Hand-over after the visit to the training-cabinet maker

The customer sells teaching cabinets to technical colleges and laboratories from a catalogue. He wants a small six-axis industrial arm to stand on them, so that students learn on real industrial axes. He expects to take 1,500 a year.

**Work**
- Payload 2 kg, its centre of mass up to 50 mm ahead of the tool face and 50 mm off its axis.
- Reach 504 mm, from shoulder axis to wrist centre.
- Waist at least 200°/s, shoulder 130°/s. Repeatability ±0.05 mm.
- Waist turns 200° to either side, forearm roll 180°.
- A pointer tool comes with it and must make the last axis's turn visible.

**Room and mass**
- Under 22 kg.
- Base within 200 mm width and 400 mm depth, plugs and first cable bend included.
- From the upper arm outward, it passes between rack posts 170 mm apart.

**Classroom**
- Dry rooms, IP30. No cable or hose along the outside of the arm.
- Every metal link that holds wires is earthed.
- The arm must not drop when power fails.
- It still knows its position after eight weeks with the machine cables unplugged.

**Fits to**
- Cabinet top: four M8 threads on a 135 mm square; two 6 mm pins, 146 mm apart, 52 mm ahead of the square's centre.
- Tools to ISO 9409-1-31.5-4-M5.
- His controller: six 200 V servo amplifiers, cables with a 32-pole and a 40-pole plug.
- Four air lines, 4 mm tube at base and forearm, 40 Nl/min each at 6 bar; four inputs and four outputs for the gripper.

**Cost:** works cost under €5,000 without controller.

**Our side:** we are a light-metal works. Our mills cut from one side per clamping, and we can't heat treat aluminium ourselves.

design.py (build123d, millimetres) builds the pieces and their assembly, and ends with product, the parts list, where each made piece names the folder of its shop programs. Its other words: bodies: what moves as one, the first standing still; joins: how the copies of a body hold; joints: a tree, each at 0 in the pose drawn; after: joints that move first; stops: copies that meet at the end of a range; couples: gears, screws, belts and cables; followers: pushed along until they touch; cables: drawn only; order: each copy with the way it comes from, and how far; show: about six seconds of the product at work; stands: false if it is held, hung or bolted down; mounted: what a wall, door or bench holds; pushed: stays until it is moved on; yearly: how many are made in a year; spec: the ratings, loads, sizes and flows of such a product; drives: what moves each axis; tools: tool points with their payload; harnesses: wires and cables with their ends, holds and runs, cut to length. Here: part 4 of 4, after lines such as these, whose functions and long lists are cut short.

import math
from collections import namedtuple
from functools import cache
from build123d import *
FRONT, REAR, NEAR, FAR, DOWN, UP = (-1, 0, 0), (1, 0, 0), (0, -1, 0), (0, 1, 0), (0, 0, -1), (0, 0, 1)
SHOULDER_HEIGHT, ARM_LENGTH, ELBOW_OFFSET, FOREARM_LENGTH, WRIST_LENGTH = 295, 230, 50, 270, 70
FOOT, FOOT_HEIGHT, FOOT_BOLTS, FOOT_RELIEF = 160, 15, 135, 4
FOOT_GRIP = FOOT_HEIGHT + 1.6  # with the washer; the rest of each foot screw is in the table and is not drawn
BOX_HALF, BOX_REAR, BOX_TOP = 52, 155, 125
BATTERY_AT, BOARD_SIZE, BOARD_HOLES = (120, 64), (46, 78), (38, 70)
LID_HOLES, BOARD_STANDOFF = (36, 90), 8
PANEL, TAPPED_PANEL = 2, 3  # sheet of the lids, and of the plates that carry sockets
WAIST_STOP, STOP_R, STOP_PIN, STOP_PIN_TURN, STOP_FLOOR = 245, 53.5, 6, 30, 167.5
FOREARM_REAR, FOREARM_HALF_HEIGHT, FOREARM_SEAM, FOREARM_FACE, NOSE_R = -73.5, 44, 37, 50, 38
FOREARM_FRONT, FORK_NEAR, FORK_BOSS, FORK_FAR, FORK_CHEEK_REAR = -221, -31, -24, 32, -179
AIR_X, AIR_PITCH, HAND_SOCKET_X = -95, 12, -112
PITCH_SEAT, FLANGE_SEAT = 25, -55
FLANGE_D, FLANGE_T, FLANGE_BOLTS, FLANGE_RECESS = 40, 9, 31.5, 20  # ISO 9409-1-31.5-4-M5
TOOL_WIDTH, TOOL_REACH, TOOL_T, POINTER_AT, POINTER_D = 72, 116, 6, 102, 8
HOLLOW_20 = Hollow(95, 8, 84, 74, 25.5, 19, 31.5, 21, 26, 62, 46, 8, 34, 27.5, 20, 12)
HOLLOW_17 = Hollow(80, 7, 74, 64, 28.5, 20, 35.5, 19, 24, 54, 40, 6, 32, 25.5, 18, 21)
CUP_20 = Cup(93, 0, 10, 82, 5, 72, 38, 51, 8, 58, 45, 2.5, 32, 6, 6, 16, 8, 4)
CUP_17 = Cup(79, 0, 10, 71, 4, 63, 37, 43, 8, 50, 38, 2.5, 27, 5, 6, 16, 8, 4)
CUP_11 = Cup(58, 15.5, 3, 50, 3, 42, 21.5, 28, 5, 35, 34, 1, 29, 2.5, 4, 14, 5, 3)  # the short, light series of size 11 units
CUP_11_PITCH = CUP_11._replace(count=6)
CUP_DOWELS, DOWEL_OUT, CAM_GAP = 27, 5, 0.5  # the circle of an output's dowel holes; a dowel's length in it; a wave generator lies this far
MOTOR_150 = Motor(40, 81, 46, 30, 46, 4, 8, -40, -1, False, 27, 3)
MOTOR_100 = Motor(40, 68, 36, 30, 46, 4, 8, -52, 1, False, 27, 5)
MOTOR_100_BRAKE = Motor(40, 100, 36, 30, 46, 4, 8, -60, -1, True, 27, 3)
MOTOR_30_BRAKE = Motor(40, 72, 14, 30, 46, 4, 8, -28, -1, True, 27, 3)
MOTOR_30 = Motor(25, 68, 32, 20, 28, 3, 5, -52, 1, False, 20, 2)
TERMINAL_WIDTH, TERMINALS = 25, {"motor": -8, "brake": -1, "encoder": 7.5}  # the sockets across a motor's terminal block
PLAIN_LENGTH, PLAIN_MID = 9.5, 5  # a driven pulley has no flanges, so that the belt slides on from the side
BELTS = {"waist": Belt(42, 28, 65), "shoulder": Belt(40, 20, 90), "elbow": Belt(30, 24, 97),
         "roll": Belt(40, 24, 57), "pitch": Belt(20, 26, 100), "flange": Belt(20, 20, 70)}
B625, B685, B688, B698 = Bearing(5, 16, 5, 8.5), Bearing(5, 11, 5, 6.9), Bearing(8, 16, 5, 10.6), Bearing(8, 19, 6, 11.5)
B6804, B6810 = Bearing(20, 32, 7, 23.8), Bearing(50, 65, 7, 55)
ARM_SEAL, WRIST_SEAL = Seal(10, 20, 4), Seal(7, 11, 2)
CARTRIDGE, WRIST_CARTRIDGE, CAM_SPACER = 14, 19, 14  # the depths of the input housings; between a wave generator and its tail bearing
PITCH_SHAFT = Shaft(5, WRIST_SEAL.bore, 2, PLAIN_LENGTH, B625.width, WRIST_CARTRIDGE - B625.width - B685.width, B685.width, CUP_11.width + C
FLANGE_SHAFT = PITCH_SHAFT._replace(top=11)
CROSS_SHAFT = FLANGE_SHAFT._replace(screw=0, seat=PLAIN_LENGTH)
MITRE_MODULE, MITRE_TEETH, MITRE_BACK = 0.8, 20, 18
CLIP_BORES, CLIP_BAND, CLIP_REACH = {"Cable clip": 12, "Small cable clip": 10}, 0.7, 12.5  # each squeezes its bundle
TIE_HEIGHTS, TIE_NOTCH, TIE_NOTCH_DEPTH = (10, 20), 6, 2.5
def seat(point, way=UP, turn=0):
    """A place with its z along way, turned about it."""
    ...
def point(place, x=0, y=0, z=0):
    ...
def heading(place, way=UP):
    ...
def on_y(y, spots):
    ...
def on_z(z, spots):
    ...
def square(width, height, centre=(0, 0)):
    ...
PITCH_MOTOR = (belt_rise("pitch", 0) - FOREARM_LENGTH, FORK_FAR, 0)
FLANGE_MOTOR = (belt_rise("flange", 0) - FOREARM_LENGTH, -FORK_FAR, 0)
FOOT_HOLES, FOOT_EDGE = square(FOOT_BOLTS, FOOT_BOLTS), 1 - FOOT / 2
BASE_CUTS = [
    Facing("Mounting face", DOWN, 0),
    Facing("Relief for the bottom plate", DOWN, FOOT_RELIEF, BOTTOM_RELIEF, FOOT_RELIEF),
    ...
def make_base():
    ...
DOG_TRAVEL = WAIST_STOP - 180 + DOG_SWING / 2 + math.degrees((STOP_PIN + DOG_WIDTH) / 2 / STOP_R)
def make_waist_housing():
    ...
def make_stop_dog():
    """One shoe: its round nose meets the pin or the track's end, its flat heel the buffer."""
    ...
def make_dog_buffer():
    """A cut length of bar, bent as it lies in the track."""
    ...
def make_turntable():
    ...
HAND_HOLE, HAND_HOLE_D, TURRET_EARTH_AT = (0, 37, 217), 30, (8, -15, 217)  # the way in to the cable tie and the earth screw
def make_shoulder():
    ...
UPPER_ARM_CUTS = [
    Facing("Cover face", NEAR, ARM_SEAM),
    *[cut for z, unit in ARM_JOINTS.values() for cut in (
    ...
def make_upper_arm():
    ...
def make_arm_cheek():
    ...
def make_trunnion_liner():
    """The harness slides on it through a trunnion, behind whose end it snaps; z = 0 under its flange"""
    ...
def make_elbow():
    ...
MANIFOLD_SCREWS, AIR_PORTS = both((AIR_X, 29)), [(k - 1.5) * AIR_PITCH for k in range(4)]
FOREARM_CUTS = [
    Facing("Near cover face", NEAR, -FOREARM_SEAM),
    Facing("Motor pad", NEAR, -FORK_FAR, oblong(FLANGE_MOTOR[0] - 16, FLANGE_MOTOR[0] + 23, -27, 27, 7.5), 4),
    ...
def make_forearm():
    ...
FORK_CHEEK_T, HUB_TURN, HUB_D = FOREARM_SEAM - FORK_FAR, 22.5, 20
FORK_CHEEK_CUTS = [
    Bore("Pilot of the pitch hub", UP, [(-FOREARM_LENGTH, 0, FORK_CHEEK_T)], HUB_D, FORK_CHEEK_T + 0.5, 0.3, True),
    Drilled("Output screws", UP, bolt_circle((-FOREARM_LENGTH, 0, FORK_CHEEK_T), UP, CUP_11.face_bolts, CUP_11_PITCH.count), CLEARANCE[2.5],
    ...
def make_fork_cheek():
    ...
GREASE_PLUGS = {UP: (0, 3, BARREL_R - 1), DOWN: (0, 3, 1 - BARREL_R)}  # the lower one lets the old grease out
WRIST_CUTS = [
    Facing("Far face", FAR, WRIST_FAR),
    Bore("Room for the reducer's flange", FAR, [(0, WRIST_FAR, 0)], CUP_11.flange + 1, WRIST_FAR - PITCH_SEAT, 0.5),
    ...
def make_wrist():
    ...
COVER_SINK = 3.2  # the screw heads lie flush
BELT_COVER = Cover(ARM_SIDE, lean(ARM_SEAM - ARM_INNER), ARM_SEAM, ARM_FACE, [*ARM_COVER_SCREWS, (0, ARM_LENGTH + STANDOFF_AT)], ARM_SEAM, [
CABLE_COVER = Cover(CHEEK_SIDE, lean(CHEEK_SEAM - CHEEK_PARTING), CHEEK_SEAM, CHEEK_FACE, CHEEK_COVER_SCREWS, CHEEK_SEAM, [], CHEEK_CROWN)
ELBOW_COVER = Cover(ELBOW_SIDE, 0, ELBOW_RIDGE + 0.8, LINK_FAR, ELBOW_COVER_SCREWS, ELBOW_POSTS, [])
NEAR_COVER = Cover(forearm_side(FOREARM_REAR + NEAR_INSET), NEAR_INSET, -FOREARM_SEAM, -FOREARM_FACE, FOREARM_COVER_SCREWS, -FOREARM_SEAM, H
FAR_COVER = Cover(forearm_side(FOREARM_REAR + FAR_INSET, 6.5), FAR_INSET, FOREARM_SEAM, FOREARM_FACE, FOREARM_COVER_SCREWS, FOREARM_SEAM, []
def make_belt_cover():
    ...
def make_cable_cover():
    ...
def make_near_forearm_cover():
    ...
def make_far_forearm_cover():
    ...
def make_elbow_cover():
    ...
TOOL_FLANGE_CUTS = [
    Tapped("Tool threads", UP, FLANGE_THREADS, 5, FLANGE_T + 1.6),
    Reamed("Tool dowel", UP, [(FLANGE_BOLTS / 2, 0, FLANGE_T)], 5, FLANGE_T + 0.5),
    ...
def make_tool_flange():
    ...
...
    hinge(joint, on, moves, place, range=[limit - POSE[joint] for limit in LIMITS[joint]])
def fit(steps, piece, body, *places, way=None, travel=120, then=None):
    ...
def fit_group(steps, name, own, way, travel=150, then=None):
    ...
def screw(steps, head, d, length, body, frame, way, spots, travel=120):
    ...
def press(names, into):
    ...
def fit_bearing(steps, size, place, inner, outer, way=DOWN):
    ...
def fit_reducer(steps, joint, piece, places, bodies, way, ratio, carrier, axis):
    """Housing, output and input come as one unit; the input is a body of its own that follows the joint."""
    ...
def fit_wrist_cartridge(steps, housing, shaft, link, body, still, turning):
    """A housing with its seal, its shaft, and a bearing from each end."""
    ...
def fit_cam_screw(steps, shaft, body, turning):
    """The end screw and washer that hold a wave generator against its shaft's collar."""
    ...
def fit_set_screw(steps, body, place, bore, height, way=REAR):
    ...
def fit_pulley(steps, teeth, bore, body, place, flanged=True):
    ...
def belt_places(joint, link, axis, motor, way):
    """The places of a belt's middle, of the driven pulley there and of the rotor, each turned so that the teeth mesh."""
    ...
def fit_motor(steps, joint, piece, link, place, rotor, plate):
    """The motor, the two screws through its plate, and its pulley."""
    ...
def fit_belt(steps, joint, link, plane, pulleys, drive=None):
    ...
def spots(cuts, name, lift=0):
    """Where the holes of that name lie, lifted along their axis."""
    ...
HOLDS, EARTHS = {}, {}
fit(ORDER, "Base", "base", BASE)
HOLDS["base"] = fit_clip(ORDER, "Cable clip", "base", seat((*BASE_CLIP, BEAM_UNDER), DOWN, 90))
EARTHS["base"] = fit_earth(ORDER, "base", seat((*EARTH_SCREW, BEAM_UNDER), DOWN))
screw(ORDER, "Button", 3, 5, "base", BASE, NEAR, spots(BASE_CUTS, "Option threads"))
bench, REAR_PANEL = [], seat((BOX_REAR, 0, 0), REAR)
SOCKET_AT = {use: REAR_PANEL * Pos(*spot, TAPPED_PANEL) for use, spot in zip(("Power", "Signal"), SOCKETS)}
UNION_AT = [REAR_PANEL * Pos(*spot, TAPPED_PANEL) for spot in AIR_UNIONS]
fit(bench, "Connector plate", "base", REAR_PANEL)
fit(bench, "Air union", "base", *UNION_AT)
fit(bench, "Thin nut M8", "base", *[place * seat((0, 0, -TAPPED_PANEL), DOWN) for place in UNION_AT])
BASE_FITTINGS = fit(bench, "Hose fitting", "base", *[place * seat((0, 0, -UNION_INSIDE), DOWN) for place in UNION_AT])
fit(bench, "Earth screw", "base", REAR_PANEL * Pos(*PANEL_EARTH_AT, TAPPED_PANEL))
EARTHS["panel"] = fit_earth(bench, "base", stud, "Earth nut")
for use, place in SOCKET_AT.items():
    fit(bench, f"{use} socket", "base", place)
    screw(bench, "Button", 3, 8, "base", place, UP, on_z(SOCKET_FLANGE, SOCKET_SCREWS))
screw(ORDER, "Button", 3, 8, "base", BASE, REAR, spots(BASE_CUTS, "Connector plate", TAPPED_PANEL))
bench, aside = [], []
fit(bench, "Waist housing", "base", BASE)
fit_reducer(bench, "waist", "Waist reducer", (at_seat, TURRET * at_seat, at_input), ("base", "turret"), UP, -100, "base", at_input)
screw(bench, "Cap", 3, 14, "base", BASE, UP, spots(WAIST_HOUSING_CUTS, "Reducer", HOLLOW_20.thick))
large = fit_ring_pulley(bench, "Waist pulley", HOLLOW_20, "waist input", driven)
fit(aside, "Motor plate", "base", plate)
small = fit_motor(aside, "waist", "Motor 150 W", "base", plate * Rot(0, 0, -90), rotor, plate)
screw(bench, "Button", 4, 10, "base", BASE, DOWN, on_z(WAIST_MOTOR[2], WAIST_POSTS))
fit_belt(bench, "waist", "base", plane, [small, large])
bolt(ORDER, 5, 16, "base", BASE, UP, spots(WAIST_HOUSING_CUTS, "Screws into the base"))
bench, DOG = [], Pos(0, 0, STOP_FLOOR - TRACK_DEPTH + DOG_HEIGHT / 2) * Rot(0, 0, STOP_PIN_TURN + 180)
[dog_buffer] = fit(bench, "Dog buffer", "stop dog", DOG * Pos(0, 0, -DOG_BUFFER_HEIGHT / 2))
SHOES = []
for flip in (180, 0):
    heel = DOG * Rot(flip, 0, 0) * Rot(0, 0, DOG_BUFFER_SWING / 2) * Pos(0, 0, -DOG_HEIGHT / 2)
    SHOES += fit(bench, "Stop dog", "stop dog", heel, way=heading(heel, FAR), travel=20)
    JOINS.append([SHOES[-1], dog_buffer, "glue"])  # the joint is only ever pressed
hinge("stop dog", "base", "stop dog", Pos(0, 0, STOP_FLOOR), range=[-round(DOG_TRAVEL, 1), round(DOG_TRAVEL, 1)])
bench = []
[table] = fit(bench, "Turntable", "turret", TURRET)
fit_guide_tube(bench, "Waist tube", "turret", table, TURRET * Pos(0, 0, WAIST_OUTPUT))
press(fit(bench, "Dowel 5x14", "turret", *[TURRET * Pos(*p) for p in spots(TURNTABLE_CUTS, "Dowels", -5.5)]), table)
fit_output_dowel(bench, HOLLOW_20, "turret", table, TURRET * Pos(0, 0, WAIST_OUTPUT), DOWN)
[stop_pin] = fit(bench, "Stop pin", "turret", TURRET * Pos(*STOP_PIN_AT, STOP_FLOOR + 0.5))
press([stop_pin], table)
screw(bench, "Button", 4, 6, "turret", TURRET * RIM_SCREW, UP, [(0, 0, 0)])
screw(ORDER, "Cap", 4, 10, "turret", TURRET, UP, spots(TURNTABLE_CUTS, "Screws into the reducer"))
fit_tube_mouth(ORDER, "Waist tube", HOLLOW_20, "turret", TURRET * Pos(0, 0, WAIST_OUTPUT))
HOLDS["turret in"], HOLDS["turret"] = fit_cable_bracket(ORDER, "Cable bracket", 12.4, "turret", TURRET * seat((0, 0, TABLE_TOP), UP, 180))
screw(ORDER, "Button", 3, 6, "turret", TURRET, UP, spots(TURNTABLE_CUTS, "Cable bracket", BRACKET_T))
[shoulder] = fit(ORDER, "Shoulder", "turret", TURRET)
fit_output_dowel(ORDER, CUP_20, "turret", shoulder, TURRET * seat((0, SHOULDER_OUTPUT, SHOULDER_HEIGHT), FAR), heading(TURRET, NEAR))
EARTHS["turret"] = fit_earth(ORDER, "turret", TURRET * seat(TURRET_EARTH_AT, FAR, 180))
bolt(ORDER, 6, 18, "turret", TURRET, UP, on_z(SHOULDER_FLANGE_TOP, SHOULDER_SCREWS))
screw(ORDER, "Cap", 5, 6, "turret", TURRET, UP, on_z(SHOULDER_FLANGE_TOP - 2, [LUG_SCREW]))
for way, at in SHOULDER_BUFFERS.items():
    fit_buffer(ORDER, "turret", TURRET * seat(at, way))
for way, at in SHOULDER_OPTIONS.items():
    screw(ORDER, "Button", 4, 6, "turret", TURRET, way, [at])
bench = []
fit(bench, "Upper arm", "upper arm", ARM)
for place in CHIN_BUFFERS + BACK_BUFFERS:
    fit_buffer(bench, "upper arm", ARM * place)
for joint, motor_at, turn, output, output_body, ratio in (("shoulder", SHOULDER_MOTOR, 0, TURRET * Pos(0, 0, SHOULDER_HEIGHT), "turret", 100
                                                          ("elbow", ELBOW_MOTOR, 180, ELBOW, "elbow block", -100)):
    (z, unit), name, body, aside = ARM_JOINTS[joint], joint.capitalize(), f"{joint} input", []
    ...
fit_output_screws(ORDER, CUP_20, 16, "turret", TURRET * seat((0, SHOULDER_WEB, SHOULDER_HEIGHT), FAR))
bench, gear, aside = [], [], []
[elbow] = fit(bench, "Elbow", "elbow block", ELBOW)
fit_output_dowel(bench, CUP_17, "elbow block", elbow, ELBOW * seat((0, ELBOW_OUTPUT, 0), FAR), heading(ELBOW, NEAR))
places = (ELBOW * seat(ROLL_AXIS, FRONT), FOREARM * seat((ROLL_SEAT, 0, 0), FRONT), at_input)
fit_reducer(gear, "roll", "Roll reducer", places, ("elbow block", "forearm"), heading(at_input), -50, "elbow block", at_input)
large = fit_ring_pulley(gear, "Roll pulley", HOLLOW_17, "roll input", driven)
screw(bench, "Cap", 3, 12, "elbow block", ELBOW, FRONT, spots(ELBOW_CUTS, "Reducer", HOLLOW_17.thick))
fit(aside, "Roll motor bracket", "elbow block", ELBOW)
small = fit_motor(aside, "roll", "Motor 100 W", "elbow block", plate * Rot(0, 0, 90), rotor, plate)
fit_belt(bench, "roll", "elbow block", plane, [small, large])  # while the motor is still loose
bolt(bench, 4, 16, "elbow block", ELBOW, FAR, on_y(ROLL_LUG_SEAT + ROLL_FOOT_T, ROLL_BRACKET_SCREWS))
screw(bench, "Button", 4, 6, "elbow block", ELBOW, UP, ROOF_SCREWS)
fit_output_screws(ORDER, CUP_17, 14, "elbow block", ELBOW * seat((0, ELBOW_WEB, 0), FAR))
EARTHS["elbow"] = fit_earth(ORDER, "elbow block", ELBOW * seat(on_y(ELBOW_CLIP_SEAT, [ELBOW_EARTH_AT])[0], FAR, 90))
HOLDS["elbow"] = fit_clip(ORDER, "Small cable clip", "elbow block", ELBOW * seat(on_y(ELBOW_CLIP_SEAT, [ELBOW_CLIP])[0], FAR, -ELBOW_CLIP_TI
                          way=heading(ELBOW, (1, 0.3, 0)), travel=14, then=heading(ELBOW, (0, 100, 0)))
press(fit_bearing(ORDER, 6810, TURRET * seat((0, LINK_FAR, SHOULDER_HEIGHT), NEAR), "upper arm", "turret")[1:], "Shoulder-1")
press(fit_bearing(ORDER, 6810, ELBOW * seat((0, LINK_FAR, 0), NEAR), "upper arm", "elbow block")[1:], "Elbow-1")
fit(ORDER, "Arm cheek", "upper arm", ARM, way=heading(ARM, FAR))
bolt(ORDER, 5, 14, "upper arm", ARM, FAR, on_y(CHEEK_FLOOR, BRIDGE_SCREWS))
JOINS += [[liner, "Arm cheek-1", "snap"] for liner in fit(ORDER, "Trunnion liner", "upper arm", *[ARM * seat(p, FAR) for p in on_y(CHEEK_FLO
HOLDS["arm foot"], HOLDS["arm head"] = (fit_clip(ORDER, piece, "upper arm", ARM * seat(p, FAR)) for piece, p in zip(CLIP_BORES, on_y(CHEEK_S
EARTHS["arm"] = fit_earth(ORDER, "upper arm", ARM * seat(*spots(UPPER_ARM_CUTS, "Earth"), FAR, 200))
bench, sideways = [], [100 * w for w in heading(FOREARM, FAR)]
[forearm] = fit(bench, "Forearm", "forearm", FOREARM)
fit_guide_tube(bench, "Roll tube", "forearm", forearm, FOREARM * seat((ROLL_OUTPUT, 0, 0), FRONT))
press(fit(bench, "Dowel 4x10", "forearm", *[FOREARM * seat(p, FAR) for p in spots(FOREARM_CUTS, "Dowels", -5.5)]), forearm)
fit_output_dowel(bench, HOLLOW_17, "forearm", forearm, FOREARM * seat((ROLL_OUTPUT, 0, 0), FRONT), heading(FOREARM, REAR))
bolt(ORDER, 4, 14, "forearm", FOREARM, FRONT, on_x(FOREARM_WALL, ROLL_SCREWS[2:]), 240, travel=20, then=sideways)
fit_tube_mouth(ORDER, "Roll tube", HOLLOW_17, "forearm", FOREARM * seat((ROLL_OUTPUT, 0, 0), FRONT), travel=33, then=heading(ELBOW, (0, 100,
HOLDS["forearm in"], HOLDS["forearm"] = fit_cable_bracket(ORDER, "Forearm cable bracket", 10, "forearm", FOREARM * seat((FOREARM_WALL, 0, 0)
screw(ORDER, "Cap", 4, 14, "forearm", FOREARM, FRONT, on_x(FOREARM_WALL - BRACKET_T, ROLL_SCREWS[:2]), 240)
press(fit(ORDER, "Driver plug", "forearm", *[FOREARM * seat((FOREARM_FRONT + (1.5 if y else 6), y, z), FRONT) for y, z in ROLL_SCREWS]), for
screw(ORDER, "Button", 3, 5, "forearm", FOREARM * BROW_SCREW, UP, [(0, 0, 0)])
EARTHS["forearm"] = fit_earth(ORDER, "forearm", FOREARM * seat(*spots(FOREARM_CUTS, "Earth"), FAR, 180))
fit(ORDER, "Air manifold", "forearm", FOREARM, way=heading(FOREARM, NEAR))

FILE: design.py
AIR_INLETS = [FOREARM * seat(p, FRONT) for p in spots(MANIFOLD_CUTS, "Inlets")]
INLET_FITTINGS = fit(ORDER, "Hose fitting", "forearm", *AIR_INLETS, travel=6, then=[-w for w in sideways])
fit(ORDER, "Air fitting", "forearm", *[FOREARM * seat(p, NEAR) for p in spots(MANIFOLD_CUTS, "Outlets")])
HAND_PANEL = FOREARM * seat((0, MANIFOLD_FACE, 0), NEAR)
fit(ORDER, "Hand plate", "forearm", HAND_PANEL)
screw(ORDER, "Cap", 3, 20, "forearm", HAND_PANEL, UP, on_z(TAPPED_PANEL, MANIFOLD_SCREWS))
fit(ORDER, "Hand socket", "forearm", HAND_PANEL * Pos(HAND_SOCKET_X, 0, TAPPED_PANEL))
screw(ORDER, "Button", 2.5, 5, "forearm", HAND_PANEL, UP, on_z(TAPPED_PANEL + 2, HAND_SOCKET_SCREWS))

WRIST_BELTS = {}
for joint, piece, motor_at, way, turn, d, length in (("flange", "Motor 30 W", FLANGE_MOTOR, NEAR, -90, 3, 8), ("pitch", "Brake motor 30 W", PITCH_MOTOR, FAR, -90, 4, 10)):
    motor, plate = MOTORS[piece][0], FOREARM * seat(motor_at, way, turn)
    plane, driven, rotor = belt_places(joint, FOREARM, (-FOREARM_LENGTH, 0, 0), motor_at, way)
    fit(ORDER, "Small motor plate" if motor is MOTOR_30 else "Motor plate", "forearm", plate)
    screw(ORDER, "Button", d, length, "forearm", plate, UP, [(side * motor.ears, 0, motor.plate) for side in (-1, 1)])
    WRIST_BELTS[joint] = (plane, driven * Pos(0, 0, -PLAIN_MID), fit_motor(ORDER, joint, piece, "forearm", plate, rotor, plate))

# ---- wrist: the cross shaft on the pitch axis drives the flange shaft through mitre gears
bench = []
[wrist] = fit(bench, "Wrist", "wrist", WRIST)
cross_turn = Vector(heading(WRIST, REAR)).get_signed_angle(Vector(heading(WRIST_BELTS["flange"][1], REAR)), Vector(heading(WRIST, NEAR)))
GEARS = []
for housing, piece, body, way, turn in (("Bearing sleeve", "Cross shaft", "cross shaft", NEAR, cross_turn),
                                        ("Flange sleeve", "Flange shaft", "flange input", FRONT, 180 / MITRE_TEETH - cross_turn)):
    aside, apex, inward = [], WRIST * seat((0, 0, 0), way, turn), seat((0, 0, MITRE_BACK), DOWN)
    sleeve = fit_wrist_cartridge(aside, housing, piece, "wrist", body, WRIST * seat((0, 0, 0), way) * inward, apex * inward)
    GEARS += fit(aside, "Mitre gear", body, apex, way=heading(apex, DOWN))
    fit_set_screw(aside, body, apex * inward, CROSS_SHAFT.d, MITRE_BACK - MITRE_SCREW)
    fit_group(bench, piece.lower(), aside, heading(apex))
    press([sleeve], wrist)
at_cam = Pos(0, 0, shaft_levels(PITCH_SHAFT)[-1] - CAM_GAP)

places = (WRIST * seat((FLANGE_SEAT + CUP_11.start, 0, 0), FRONT), HAND * Pos(0, 0, -CUP_11.length) * Rot(0, 0, HUB_TURN), apex * inward * at_cam)
fit_reducer(bench, "flange", "Wrist reducer", places, ("wrist", "hand"), heading(apex), -50, "wrist", apex * Pos(0, 0, MITRE_BACK))
screw(bench, "Cap", 3, 10, "wrist", WRIST, FRONT, spots(WRIST_CUTS, "Flange reducer", CUP_11.thick))
fit_cam_screw(bench, FLANGE_SHAFT, "flange input", apex * inward)
hinge("cross shaft", "wrist", "cross shaft", WRIST * seat((0, -MITRE_BACK, 0), NEAR))
# The flange motor rides on the forearm, so it turns by the cross shaft's angle plus the pitch angle; its couple names the first alone
COUPLES.append({"follows": "cross shaft", "drive": "flange input", "ratio": -1, "between": GEARS})

aside, gear = [], []
turning, at_pitch = WRIST_BELTS["pitch"][1], seat((0, PITCH_SEAT - CUP_11.start, 0), FAR)
FORK = FOREARM * Pos(-FOREARM_LENGTH, 0, 0)
fit_reducer(gear, "pitch", "Pitch reducer", (WRIST * at_pitch, FORK * at_pitch, turning * at_cam), ("wrist", "forearm"), heading(turning), -101, "forearm", turning)
fit_wrist_cartridge(aside, "Pitch hub", "Pitch shaft", "forearm", "pitch input", FORK * seat((0, FOREARM_SEAM - WRIST_CARTRIDGE, 0), NEAR), turning)
fit_group(gear, "pitch shaft", aside, heading(turning))
fit_cam_screw(gear, PITCH_SHAFT, "pitch input", turning)
fit_group(bench, "pitch reducer", gear, heading(turning))
screw(bench, "Cap", 3, 10, "wrist", WRIST, FAR, spots(WRIST_CUTS, "Pitch reducer", CUP_11.thick))
for way, at in GREASE_PLUGS.items():
    screw(bench, "Button", 4, 6, "wrist", WRIST, way, [at])
press(fit_bearing(bench, 6804, FORK * seat((0, FORK_BOSS, 0), NEAR), "wrist", "forearm", UP)[:1], "Bearing sleeve-1")
fit_group(ORDER, "wrist", bench, heading(FOREARM, FAR))
FORK_CHEEK = FOREARM * seat((0, FORK_FAR, 0), FAR)
fit(ORDER, "Fork cheek", "forearm", FORK_CHEEK)
screw(ORDER, "Cap", 4, 12, "forearm", FORK_CHEEK, UP, spots(FORK_CHEEK_CUTS, "Screws into the forearm"))
screw(ORDER, "Cap", 2.5, 8, "forearm", FORK_CHEEK, UP, spots(FORK_CHEEK_CUTS, "Screw heads", -2.5))
for joint, body in (("pitch", "pitch input"), ("flange", "cross shaft")):
    plane, turning, small = WRIST_BELTS[joint]
    fit_belt(ORDER, joint, "forearm", plane, [small, fit_pulley(ORDER, BELTS[joint].driven, B625.bore, body, turning, flanged=False)], body)
fit(ORDER, "Tool flange", "hand", HAND)
screw(ORDER, "Cap", 2.5, 8, "hand", HAND, UP, spots(TOOL_FLANGE_CUTS, "Screws into the reducer"))

# ---- batteries and bottom plate
bench, LID = [], seat((0, BOX_HALF + PANEL, 0), NEAR)
[lid] = fit(bench, "Battery lid", "base", LID)
press(fit(bench, "Board standoff", "base", *[LID * Pos(*p) for p in square(*BOARD_HOLES, BATTERY_AT)], way=FAR), lid)
fit(bench, "Battery board", "base", LID * Pos(*BATTERY_AT, BOARD_STANDOFF))
screw(bench, "Button", 3, 6, "base", LID, UP, on_z(BOARD_STANDOFF + BOARD_T, square(*BOARD_HOLES, BATTERY_AT)))
fit_group(ORDER, "battery lid", bench, FAR)
screw(ORDER, "Button", 3, 6, "base", BASE, FAR, spots(BASE_CUTS, "Battery lid", PANEL))
fit(ORDER, "Bottom plate", "base", Pos(0, 0, FOOT_RELIEF - PANEL), way=DOWN)
screw(ORDER, "Button", 3, 8, "base", BASE, DOWN, spots(BASE_CUTS, "Bottom plate", PANEL))

# ---- covers
for piece, cover, body, link in (("Belt cover", BELT_COVER, "upper arm", ARM), ("Cable cover", CABLE_COVER, "upper arm", ARM), ("Elbow cover", ELBOW_COVER, "elbow block", ELBOW),
                                 ("Near forearm cover", NEAR_COVER, "forearm", FOREARM), ("Far forearm cover", FAR_COVER, "forearm", FOREARM)):
    out = FAR if cover.face > cover.seam else NEAR
    under_cheek = {"travel": 1, "then": heading(link, (100, 0, 75))} if cover is ELBOW_COVER else {}
    fit(ORDER, piece, body, link, way=heading(link, out), **under_cheek)
    screw(ORDER, "Cap", 3, 14 if link is FOREARM else 12, body, link, out, on_y(cover.face - out[1] * COVER_SINK, cover.screws))
press(fit(ORDER, "Blanking plug", "turret", TURRET * seat(HAND_HOLE, FAR)), "Shoulder-1")
screw(ORDER, "Button", 4, 6, "upper arm", ARM, NEAR, spots(UPPER_ARM_CUTS, "Lug screw"))
screw(ORDER, "Button", 4, 6, "forearm", FOREARM, UP, spots(FOREARM_CUTS, "Option threads"))

# ---- at the place of work: foot bolts, machine cables, tool
FOOT_SCREWS = []
for x, y in FOOT_HOLES:
    fit(ORDER, "Washer M8", "base", Pos(x, y, FOOT_HEIGHT), travel=3, then=[0, 2 * y, 0])
    FOOT_SCREWS += fit(ORDER, "Foot screw", "base", Pos(x, y, FOOT_GRIP), travel=37, then=[0, 2 * y, 0])
for use, place in SOCKET_AT.items():
    fit(ORDER, f"{use} plug", "base", place * Pos(0, 0, SOCKET_FLANGE))
    screw(ORDER, "Cap", 3, 8, "base", place, UP, on_z(SOCKET_FLANGE + 4, PLUG_SCREWS))
bench = []
[tool] = fit(bench, "Tool plate", "hand", TOOL)
press(fit(bench, "Dowel 5x14", "hand", TOOL * Pos(FLANGE_BOLTS / 2, 0, -8)), tool)
press(fit(bench, "Tool spigot", "hand", TOOL, way=heading(TOOL, DOWN)), tool)
fit_group(ORDER, "tool", bench, heading(TOOL), 40)
screw(ORDER, "Cap", 5, 14, "hand", TOOL, UP, spots(TOOL_PLATE_CUTS, "Screws into the flange"))
fit(ORDER, "Pointer", "hand", TOOL * Pos(POINTER_AT, 0, 0))
fit(ORDER, "Set screw M3x10", "hand", TOOL * seat((POINTER_AT + POINTER_R + 10, 0, TOOL_T / 2), REAR))

# ================================================================ harness
# Rails, all from the controller, which holds the six amplifiers, the brake output and the two-channel stop circuit that cuts them:
#   motor phases   200 V, 1.3 A (3.8 A peak) at J1, 0.9 A (2.7 A) at J2 to J4, 0.4 A (1.2 A) at J5 and J6, with an earth core each: power socket
#   earth          a bond of its own from the power socket to the connector plate and to every link that holds a wire
#   brakes         24 V, 0.3 A each at J2, J3 and J5: power socket
#   encoders       5 V, 0.1 A each, and a screened, twisted data pair: signal socket
#   hand           24 V, 0.5 A, four inputs and four outputs: signal socket to hand socket
#   backup         3.6 V from the battery board to each encoder, and back through the splice of the returns, with the machine cables on or off
ENDS = {
    "power": {"on": "Connector plate-1", "drawn": "Power socket-1", "by": "heavy-duty 32", "at": point(SOCKET_AT["Power"], z=-SOCKET_INSIDE), "out": FRONT, "amps": 5},
    "signal": {"on": "Connector plate-1", "drawn": "Signal socket-1", "by": "heavy-duty 40", "at": point(SOCKET_AT["Signal"], z=-SOCKET_INSIDE), "out": FRONT, "amps": 5},
    # The signal socket has the fine contacts that crimp on AWG28
    "hand": {"on": "Hand socket-1", "by": "DF11 10", "at": point(HAND_PANEL, HAND_SOCKET_X - 4.5, 0, TAPPED_PANEL + 3.2), "out": heading(FOREARM, FRONT)},
    "battery": {"board": "Battery board-1", "ref": "J1"},
    "returns": {"by": "splice", "at": [105, 22, 30], "along": FRONT},
    **{f"{link} earth": end for link, end in EARTHS.items()},
}
PLUGS = {"motor": "Micro-Fit 2x2", "brake": "Micro-Fit 2x1", "encoder": "JST GH 5"}  # all latch; Micro-Fit is rated 600 V
for joint, (name, motor, place) in MOTOR_AT.items():
    for use in [use for use in PLUGS if motor.brake or use != "brake"]:
        ENDS[f"{joint} {use}"] = {"on": name, "by": PLUGS[use], "at": point(place, motor.square / 2 + 4, TERMINALS[use], motor.mouth),
                                  "out": heading(place, (0, 0, motor.out)), "row": heading(place, FAR), "keyed": "a label with the axis number"}
for k in range(len(AIR_PORTS)):
    ENDS[f"air in {k + 1}"] = {"on": BASE_FITTINGS[k], "by": "fitting", "at": point(UNION_AT[k], z=-UNION_INSIDE - FITTING_LENGTH), "out": FRONT}
    ENDS[f"air out {k + 1}"] = {"on": INLET_FITTINGS[k], "by": "fitting", "at": point(AIR_INLETS[k], z=FITTING_LENGTH), "out": heading(AIR_INLETS[k])}


def led(link, *points):
    return [point(link, *p) for p in points]


def sleeved(*via):
    """A length that a joint bends: greased, in a loose braided sleeve. The lengths that twist, at waist and roll, lie greased and unbound."""
    return {"via": list(via), "cover": "braid"}


DRUM_COIL = [[25, 44, 16], [-22, 50, 14], [-55, 5, 14], [-30, -47, 14], [15, -50, 16], [38, -20, 24], [22, 8, 42], [4, 6, 68], [0, 0, 98], [0, 0, 180]]
ELBOW_COIL = led(ELBOW, (-23, 9, -25), (1, 10, -35), (26, 11, -23), (36, 10, 4), (39, 6, 33), (21, 1, 50), (0, 0, 50), (-85, 0, 50))
TIE_PITCH = TIE_HEIGHTS[1] - TIE_HEIGHTS[0]
RUNS = [
    ["power", 110, [100, 5, 26], "base"],
    ["signal", 45, "returns", 47, "base"],
    ["battery", 145, [125, 5, 64], [95, 15, 28], "base"],
    ["power", 80, "base earth"],
    ["base earth", 110, [110, -8, 20], [140, 0, 40], "panel earth"],
    *[[f"air in {k + 1}", 129 - 6 * k, [110, 0.5 * y + 12, 58], [88, 26, 23], "base"] for k, (y, _) in enumerate(AIR_UNIONS)],
    ["base", 120, [25, 20, 22], [-14, -4, 34], "waist motor"],
    ["base", 120, [25, 24, 24], [-14, 10, 38], "waist encoder"],
    ["base", 510, *DRUM_COIL, "turret in"],
    {"via": ["turret in", TIE_PITCH, "turret"], "cover": "sleeve"},  # a pad between the wires and the bracket with its ties
    ["turret", 75, *led(TURRET, (-5, 0, 224), (-24, -2, 226), (-27, -13, 219)), "turret earth"],
    sleeved("turret", 262, *led(TURRET, (5, 5, 235), (20, 12, 268), (22, 17, 298), (5, 28, 311), (-10, 44, 298)), *led(ARM, (-1, 61, -11), (20, 65, 2), (16, 64, 30)), "arm foot"),
    ["arm foot", 80, *led(ARM, (18, 52, 82), (33, 34, 82)), "shoulder motor"],
    ["arm foot", 85, *led(ARM, (18, 52, 86), (33, 34, 88)), "shoulder brake"],
    ["arm foot", 95, *led(ARM, (18, 53, 90), (33, 34, 97)), "shoulder encoder"],
    ["arm foot", 80, *led(ARM, (14, 58, 90), (28, 52, 108)), "arm earth"],
    ["arm foot", 120, *led(ARM, (4, 55, 112), (10, 38, 138)), "elbow motor"],
    ["arm foot", 112, *led(ARM, (4, 55, 106), (10, 38, 131)), "elbow brake"],
    ["arm foot", 110, *led(ARM, (4, 55, 100), (10, 38, 122)), "elbow encoder"],
    ["arm foot", 117, "arm head"],
    sleeved("arm head", 148, *led(ARM, (14, 63, 203)), *led(ELBOW, (9, 42, 2), (-4, 22, 14), (-20, 12, 10)), "elbow"),
    ["elbow", 145, *led(ELBOW, (-35, 20, -20), (-39, 27, -4), (-26, 24, 21), (-6, 13, 32), (16, 12, 50)), "roll encoder"],
    ["elbow", 142, *led(ELBOW, (-35, 17, -19), (-40, 26, -8), (-28, 24, 19), (-6, 13, 30), (18, 13, 44)), "roll motor"],
    ["elbow", 50, *led(ELBOW, (-26, 14, -20), (-10, 6, -26)), "elbow earth"],
    ["elbow", 310, *ELBOW_COIL, "forearm in"],
    {"via": ["forearm in", TIE_PITCH, "forearm"], "cover": "sleeve"},
    ["forearm", 95, *led(FOREARM, (-122, -4, 18), (-138, -20, 27)), "pitch motor"],
    ["forearm", 95, *led(FOREARM, (-122, -6, 19), (-142, -26, 28)), "pitch brake"],
    ["forearm", 100, *led(FOREARM, (-122, -8, 20), (-146, -30, 28)), "pitch encoder"],
    ["forearm", 130, *led(FOREARM, (-122, 0, -18), (-150, -4, -27), (-178, -8, -22)), "flange motor"],
    ["forearm", 130, *led(FOREARM, (-122, 0, -20), (-150, -8, -30), (-184, -8, -24)), "flange encoder"],
    ["forearm", 85, *led(FOREARM, (-124, 8, 10), (-118, 30, 22)), "forearm earth"],
    ["forearm", 75, *led(FOREARM, (-124, -12, 0), (-129, -34, 0)), "hand"],
    *[["forearm", 72, *led(FOREARM, (-128, -14, 0.6 * z)), f"air out {k + 1}"] for k, z in enumerate(AIR_PORTS)],
]
BONDS = [["power.31", "base earth.1", "panel earth.1"], ["power.32", "turret earth.1", "arm earth.1", "elbow earth.1", "forearm earth.1"]]
WIRES = [["PE", start, end, "AWG18 PTFE flex green-yellow"] for chain in BONDS for start, end in zip(chain, chain[1:])]  # the rings' barrels take two wires
WIRES += [["GND", "signal.35", "returns.1", "AWG22 PTFE flex black", 0.6], ["GND", "battery.7", "returns.1", "AWG28 PTFE flex black", 0.01],
          ["ALARM", "battery.8", "signal.36", "AWG28 PTFE flex violet", 0.01]]
PAIRS, brake_pins = [], iter(range(25, 31))
for k, joint in enumerate(AXES):
    axis, (size, amps) = f"J{k + 1}", ("AWG22", 1.3) if k < 1 else ("AWG24", 0.9) if k < 4 else ("AWG26", 0.4)
    for pin, (net, colour) in enumerate(((f"{axis} U", "red"), (f"{axis} V", "white"), (f"{axis} W", "black"), ("PE", "green-yellow")), 1):
        WIRES.append([net, f"power.{4 * k + pin}", f"{joint} motor.{pin}", f"{size} PTFE flex {colour}", amps * (net != "PE")])
    for pin, net in list(enumerate((f"{axis} brake", "brake return"), 1)) * MOTOR_AT[joint][1].brake:
        WIRES.append([net, f"power.{next(brake_pins)}", f"{joint} brake.{pin}", "AWG26 PTFE flex yellow", 0.3])
    WIRES.append(["+5V", f"signal.{4 * k + 1}", f"{joint} encoder.1", "AWG28 PTFE flex red", 0.1])
    WIRES.append(["GND", "returns.1", f"{joint} encoder.2", "AWG28 PTFE flex black", 0.1])
    # The pair's screen, which has no core here, is earthed at the shell of the signal socket
    PAIRS.append({"kind": "2x0.08 screened twisted torsion robot cable, PTFE", "d": 2, "from": "signal", "to": f"{joint} encoder",
                  "cores": [[f"{axis} D{sign}", str(4 * k + pin), str(pin), colour, 0.02] for pin, sign, colour in ((3, "+", "blue"), (4, "-", "white"))]})
    WIRES.append(["BACKUP", f"battery.{k + 1}", f"{joint} encoder.5", "AWG28 PTFE flex orange", 0.01])
for pin, net in enumerate(["+24V", "0V", *(f"hand {use} {n}" for use in ("in", "out") for n in range(1, 5))], 1):
    WIRES.append([net, f"signal.{24 + pin}", f"hand.{pin}", f"AWG28 PTFE flex {'red' if pin == 1 else 'black' if pin == 2 else 'grey'}", 0.5 if pin < 3 else 0.1])
HOSES = [{"kind": f"PU hose {HOSE_D}x2.1", "d": HOSE_D, "from": f"air in {k}", "to": f"air out {k}"} for k in range(1, len(AIR_PORTS) + 1)]


def placed(piece, shape):
    return [place * shape for place in PLACES[piece]]


if __name__ == "__main__":
    assembly = Compound(children=[
        *placed("Base", make_base()),  # Base
        *placed("Waist housing", make_waist_housing()),  # Waist housing
        *placed("Shoulder", make_shoulder()),  # Shoulder
        *placed("Upper arm", make_upper_arm()),  # Upper arm
        *placed("Arm cheek", make_arm_cheek()),  # Arm cheek
        *placed("Elbow", make_elbow()),  # Elbow
        *placed("Forearm", make_forearm()),  # Forearm
        *placed("Wrist", make_wrist()),  # Wrist
        *placed("Belt cover", make_belt_cover()),  # Belt cover
        *placed("Cable cover", make_cable_cover()),  # Cable cover
        *placed("Elbow cover", make_elbow_cover()),  # Elbow cover
        *placed("Near forearm cover", make_near_forearm_cover()),  # Near forearm cover
        *placed("Far forearm cover", make_far_forearm_cover()),  # Far forearm cover
        *placed("Turntable", make_turntable()),  # Turntable
        *placed("Fork cheek", make_fork_cheek()),  # Fork cheek
        *placed("Shoulder input housing", make_shoulder_input_housing()),  # Shoulder input housing
        *placed("Elbow input housing", make_elbow_input_housing()),  # Elbow input housing
        *placed("Waist pulley", make_waist_pulley()),  # Waist pulley
        *placed("Roll pulley", make_roll_pulley()),  # Roll pulley
        *placed("Tool plate", make_tool_plate()),  # Tool plate
        *placed("Air manifold", make_air_manifold()),  # Air manifold
        *placed("Arm input shaft", make_arm_input_shaft()),  # Arm input shaft
        *placed("Pitch shaft", make_pitch_shaft()),  # Pitch shaft
        *placed("Flange shaft", make_flange_shaft()),  # Flange shaft
        *placed("Cross shaft", make_cross_shaft()),  # Cross shaft
        *placed("Pitch hub", make_pitch_hub()),  # Pitch hub
        *placed("Bearing sleeve", make_bearing_sleeve()),  # Bearing sleeve
        *placed("Tool flange", make_tool_flange()),  # Tool flange
        *placed("Pointer", make_pointer()),  # Pointer
        *placed("Waist tube", make_waist_tube()),  # Waist tube
        *placed("Waist tube collar", make_waist_tube_collar()),  # Waist tube collar
        *placed("Waist tube mouth", make_waist_tube_mouth()),  # Waist tube mouth
        *placed("Roll tube", make_roll_tube()),  # Roll tube
        *placed("Roll tube collar", make_roll_tube_collar()),  # Roll tube collar
        *placed("Roll tube mouth", make_roll_tube_mouth()),  # Roll tube mouth
        *placed("Trunnion liner", make_trunnion_liner()),  # Trunnion liner
        *placed("Motor plate", make_motor_plate()),  # Motor plate
        *placed("Small motor plate", make_small_motor_plate()),  # Small motor plate
        *placed("Roll motor bracket", make_roll_motor_bracket()),  # Roll motor bracket
        *placed("Cable bracket", make_cable_bracket()),  # Cable bracket
        *placed("Bottom plate", make_bottom_plate()),  # Bottom plate
        *placed("Hand plate", make_hand_plate()),  # Hand plate
        *placed("Connector plate", make_connector_plate()),  # Connector plate
        *placed("Battery lid", make_battery_lid()),  # Battery lid
        *placed("Battery board", make_battery_board()),  # Battery board
        *placed("Flange sleeve", make_flange_sleeve()),  # Flange sleeve
        *placed("Tool spigot", make_tool_spigot()),  # Tool spigot
        *placed("Stop dog", make_stop_dog()),  # Stop dog
        *placed("Forearm cable bracket", make_forearm_cable_bracket()),  # Forearm cable bracket
        *placed("Air fitting", make_air_fitting(PORT_TUBE)),  # Air fitting
        *placed("Hose fitting", make_air_fitting(HOSE_D)),  # Hose fitting
        *placed("Air union", make_air_union()),  # Air union
        *placed("Bearing 625 inner", make_inner_ring(B625)),  # Bearing 625 inner
        *placed("Bearing 625 outer", make_outer_ring(B625)),  # Bearing 625 outer
        *placed("Bearing 6804 inner", make_inner_ring(B6804)),  # Bearing 6804 inner
        *placed("Bearing 6804 outer", make_outer_ring(B6804)),  # Bearing 6804 outer
        *placed("Bearing 6810 inner", make_inner_ring(B6810)),  # Bearing 6810 inner
        *placed("Bearing 6810 outer", make_outer_ring(B6810)),  # Bearing 6810 outer
        *placed("Bearing 685 inner", make_inner_ring(B685)),  # Bearing 685 inner
        *placed("Bearing 685 outer", make_outer_ring(B685)),  # Bearing 685 outer
        *placed("Bearing 688 inner", make_inner_ring(B688)),  # Bearing 688 inner
        *placed("Bearing 688 outer", make_outer_ring(B688)),  # Bearing 688 outer
        *placed("Bearing 698 inner", make_inner_ring(B698)),  # Bearing 698 inner
        *placed("Bearing 698 outer", make_outer_ring(B698)),  # Bearing 698 outer
        *placed("Blanking plug", make_blanking_plug()),  # Blanking plug
        *placed("Board standoff", make_clinch_standoff()),  # Board standoff
        *placed("Brake motor 100 W", make_motor(MOTOR_100_BRAKE)),  # Brake motor 100 W
        *placed("Brake motor 100 W rotor", make_rotor(MOTOR_100_BRAKE)),  # Brake motor 100 W rotor
        *placed("Brake motor 30 W", make_motor(MOTOR_30_BRAKE)),  # Brake motor 30 W
        *placed("Brake motor 30 W rotor", make_rotor(MOTOR_30_BRAKE)),  # Brake motor 30 W rotor
        *placed("Buffer", make_buffer()),  # Buffer
        *placed("Button screw M2.5x5", make_button_screw(2.5, 5)),  # Button screw M2.5x5
        *placed("Button screw M3x5", make_button_screw(3, 5)),  # Button screw M3x5
        *placed("Button screw M3x6", make_button_screw(3, 6)),  # Button screw M3x6
        *placed("Button screw M3x8", make_button_screw(3, 8)),  # Button screw M3x8
        *placed("Button screw M4x10", make_button_screw(4, 10)),  # Button screw M4x10
        *placed("Button screw M4x12", make_button_screw(4, 12)),  # Button screw M4x12
        *placed("Button screw M4x6", make_button_screw(4, 6)),  # Button screw M4x6
        *placed("Button screw M4x8", make_button_screw(4, 8)),  # Button screw M4x8
        *placed("Cable clip", make_cable_clip(CLIP_BORES["Cable clip"])),  # Cable clip
        *placed("Small cable clip", make_cable_clip(CLIP_BORES["Small cable clip"])),  # Small cable clip
        *placed("Cam spacer", make_ring(8.1, 10.5, CAM_SPACER)),  # Cam spacer
        *placed("Cam washer 12", make_ring(3.2, 12, 1)),  # Cam washer 12
        *placed("Cam washer 7", make_ring(2.2, 7, 1)),  # Cam washer 7
        *placed("Cap screw M2.5x8", make_cap_screw(2.5, 8)),  # Cap screw M2.5x8
        *placed("Cap screw M2x6", make_cap_screw(2, 6)),  # Cap screw M2x6
        *placed("Cap screw M3x10", make_cap_screw(3, 10)),  # Cap screw M3x10
        *placed("Cap screw M3x12", make_cap_screw(3, 12)),  # Cap screw M3x12
        *placed("Cap screw M3x14", make_cap_screw(3, 14)),  # Cap screw M3x14
        *placed("Cap screw M3x20", make_cap_screw(3, 20)),  # Cap screw M3x20
        *placed("Cap screw M3x8", make_cap_screw(3, 8)),  # Cap screw M3x8
        *placed("Cap screw M4x10", make_cap_screw(4, 10)),  # Cap screw M4x10
        *placed("Cap screw M4x12", make_cap_screw(4, 12)),  # Cap screw M4x12
        *placed("Cap screw M4x14", make_cap_screw(4, 14)),  # Cap screw M4x14
        *placed("Cap screw M4x16", make_cap_screw(4, 16)),  # Cap screw M4x16
        *placed("Cap screw M4x25", make_cap_screw(4, 25)),  # Cap screw M4x25
        *placed("Cap screw M5x14", make_cap_screw(5, 14)),  # Cap screw M5x14
        *placed("Cap screw M5x16", make_cap_screw(5, 16)),  # Cap screw M5x16
        *placed("Cap screw M5x25", make_cap_screw(5, 25)),  # Cap screw M5x25
        *placed("Cap screw M5x6", make_cap_screw(5, 6)),  # Cap screw M5x6
        *placed("Cap screw M6x16", make_cap_screw(6, 16)),  # Cap screw M6x16
        *placed("Cap screw M6x18", make_cap_screw(6, 18)),  # Cap screw M6x18
        *placed("Circlip 19", make_circlip()),  # Circlip 19
        *placed("Cover standoff", make_cover_standoff()),  # Cover standoff
        *placed("Dog buffer", make_dog_buffer()),  # Dog buffer

        *placed("Dowel 4x10", make_dowel(4, 10)),  # Dowel 4x10
        *placed("Dowel 5x14", make_dowel(5, 14)),  # Dowel 5x14
        *placed("Driver plug", make_driver_plug()),  # Driver plug
        *placed("Earth nut", make_nut(4, 7, 3.2)),  # Earth nut
        *placed("Earth screw", make_button_screw(4, 8)),  # Earth screw
        *placed("Elbow belt", make_belt(BELTS["elbow"])),  # Elbow belt
        *placed("Elbow reducer", make_cup_housing(CUP_17)),  # Elbow reducer
        *placed("Elbow reducer input", make_wave_generator(CUP_17)),  # Elbow reducer input
        *placed("Elbow reducer output", make_cup_output(CUP_17)),  # Elbow reducer output
        *placed("Flange belt", make_belt(BELTS["flange"])),  # Flange belt
        *placed("Foot screw", make_foot_screw()),  # Foot screw
        *placed("Grease nipple", make_grease_nipple()),  # Grease nipple
        *placed("Hand socket", make_hand_socket()),  # Hand socket
        *placed("Key", make_key()),  # Key
        *placed("Lock washer M4", make_ring(4.3, 8, LOCK_WASHER)),  # Lock washer M4
        *placed("Mitre gear", make_mitre_gear()),  # Mitre gear
        *placed("Motor 100 W", make_motor(MOTOR_100)),  # Motor 100 W
        *placed("Motor 100 W rotor", make_rotor(MOTOR_100)),  # Motor 100 W rotor
        *placed("Motor 150 W", make_motor(MOTOR_150)),  # Motor 150 W
        *placed("Motor 150 W rotor", make_rotor(MOTOR_150)),  # Motor 150 W rotor
        *placed("Motor 30 W", make_motor(MOTOR_30)),  # Motor 30 W
        *placed("Motor 30 W rotor", make_rotor(MOTOR_30)),  # Motor 30 W rotor
        *placed("O ring 50", make_oring(CUP_17)),  # O ring 50
        *placed("O ring 58", make_oring(CUP_20)),  # O ring 58
        *placed("Pitch belt", make_belt(BELTS["pitch"])),  # Pitch belt
        *placed("Pitch reducer", make_cup_housing(CUP_11_PITCH)),  # Pitch reducer
        *placed("Pitch reducer input", make_wave_generator(CUP_11_PITCH)),  # Pitch reducer input
        *placed("Pitch reducer output", make_cup_output(CUP_11_PITCH)),  # Pitch reducer output
        *placed("Plain pulley 20 teeth bore 5", make_stock_pulley(20, 5, flanged=False)),  # Plain pulley 20 teeth bore 5
        *placed("Plain pulley 30 teeth bore 8", make_stock_pulley(30, 8, flanged=False)),  # Plain pulley 30 teeth bore 8
        *placed("Plain pulley 40 teeth bore 8", make_stock_pulley(40, 8, flanged=False)),  # Plain pulley 40 teeth bore 8
        *placed("Power plug", make_cable_plug()),  # Power plug
        *placed("Power socket", make_panel_socket()),  # Power socket
        *placed("Pulley 20 teeth bore 5", make_stock_pulley(20, 5)),  # Pulley 20 teeth bore 5
        *placed("Pulley 20 teeth bore 8", make_stock_pulley(20, 8)),  # Pulley 20 teeth bore 8
        *placed("Pulley 24 teeth bore 8", make_stock_pulley(24, 8)),  # Pulley 24 teeth bore 8
        *placed("Pulley 26 teeth bore 8", make_stock_pulley(26, 8)),  # Pulley 26 teeth bore 8
        *placed("Pulley 28 teeth bore 8", make_stock_pulley(28, 8)),  # Pulley 28 teeth bore 8
        *placed("Roll belt", make_belt(BELTS["roll"])),  # Roll belt
        *placed("Roll reducer", make_hollow_housing(HOLLOW_17)),  # Roll reducer
        *placed("Roll reducer input", make_hollow_input(HOLLOW_17)),  # Roll reducer input
        *placed("Roll reducer output", make_hollow_output(HOLLOW_17)),  # Roll reducer output
        *placed("Set screw M3x10", make_set_screw(10)),  # Set screw M3x10
        *placed("Set screw M3x4", make_set_screw(4)),  # Set screw M3x4
        *placed("Shaft seal 10", make_seal(ARM_SEAL)),  # Shaft seal 10
        *placed("Shaft seal 7", make_seal(WRIST_SEAL)),  # Shaft seal 7
        *placed("Shoulder belt", make_belt(BELTS["shoulder"])),  # Shoulder belt
        *placed("Shoulder reducer", make_cup_housing(CUP_20)),  # Shoulder reducer
        *placed("Shoulder reducer input", make_wave_generator(CUP_20)),  # Shoulder reducer input
        *placed("Shoulder reducer output", make_cup_output(CUP_20)),  # Shoulder reducer output
        *placed("Signal plug", make_cable_plug()),  # Signal plug
        *placed("Signal socket", make_panel_socket()),  # Signal socket
        *placed("Stop pin", make_dowel(STOP_PIN, 14)),  # Stop pin
        *placed("Thin nut M8", make_nut(8, 13, 4)),  # Thin nut M8
        *placed("Waist belt", make_belt(BELTS["waist"])),  # Waist belt
        *placed("Waist reducer", make_hollow_housing(HOLLOW_20)),  # Waist reducer
        *placed("Waist reducer input", make_hollow_input(HOLLOW_20)),  # Waist reducer input
        *placed("Waist reducer output", make_hollow_output(HOLLOW_20)),  # Waist reducer output
        *placed("Washer M4", make_ring(*WASHERS[4])),  # Washer M4
        *placed("Washer M5", make_ring(*WASHERS[5])),  # Washer M5
        *placed("Washer M6", make_ring(*WASHERS[6])),  # Washer M6
        *placed("Washer M8", make_ring(*WASHERS[8])),  # Washer M8
        *placed("Wrist reducer", make_cup_housing(CUP_11)),  # Wrist reducer
        *placed("Wrist reducer input", make_wave_generator(CUP_11)),  # Wrist reducer input
        *placed("Wrist reducer output", make_cup_output(CUP_11)),  # Wrist reducer output
    ])

product = {
    "name": "Six-axis industrial arm, 2 kg, 504 mm reach",
    "yearly": 1500,
    "pieces": PIECES,
    "bodies": BODIES,
    "joins": JOINS,
    "joints": JOINTS,
    "couples": COUPLES,
    "followers": [{"joint": "stop dog", "between": [shoe, stop_pin], "pushed": True} for shoe in SHOES],
    "stops": [{"joint": "stop dog", "at": side * round(DOG_TRAVEL, 1), "between": [shoe, "Waist housing-1"]} for side, shoe in zip((-1, 1), SHOES)],
    "drives": [{**drive, "with": "pitch"} if drive["joint"] == "flange" else drive for drive in DRIVES],
    "tools": [{"on": "Tool flange-1", "at": point(TOOL), "payload_kg": 2}],
    "order": ORDER,
    "harnesses": [{"name": "Arm", "after": "Hand socket-1", "ends": ENDS, "holds": HOLDS, "runs": RUNS, "wires": WIRES, "cables": PAIRS + HOSES}],
    "stands": False,
    "mounted": ["Base-1", *FOOT_SCREWS],
    "spec": {"grams": 19400, "ip": 30},
    "show": [
        {"move": {"waist": 50, "shoulder": 18, "elbow": 18, "pitch": -36, "flange": 50}, "seconds": 1},
        {"move": {"waist": 0, "shoulder": -15, "elbow": 10, "pitch": 5, "flange": 0}, "seconds": 0.8},
        {"move": {"waist": -70, "shoulder": 18, "elbow": 18, "pitch": -36, "flange": -70}, "seconds": 1},
        {"move": {"waist": -20, "shoulder": -60, "elbow": -10, "roll": 90, "pitch": -10, "flange": 120}, "seconds": 1.2},
        {"move": {"waist": 40, "shoulder": -35, "elbow": -30, "roll": -60, "pitch": -125, "flange": -120}, "seconds": 1.2},
        {"move": {"waist": 0, "shoulder": 0, "elbow": 0, "roll": 0, "pitch": 0, "flange": 0}, "seconds": 1.2},
    ],
}
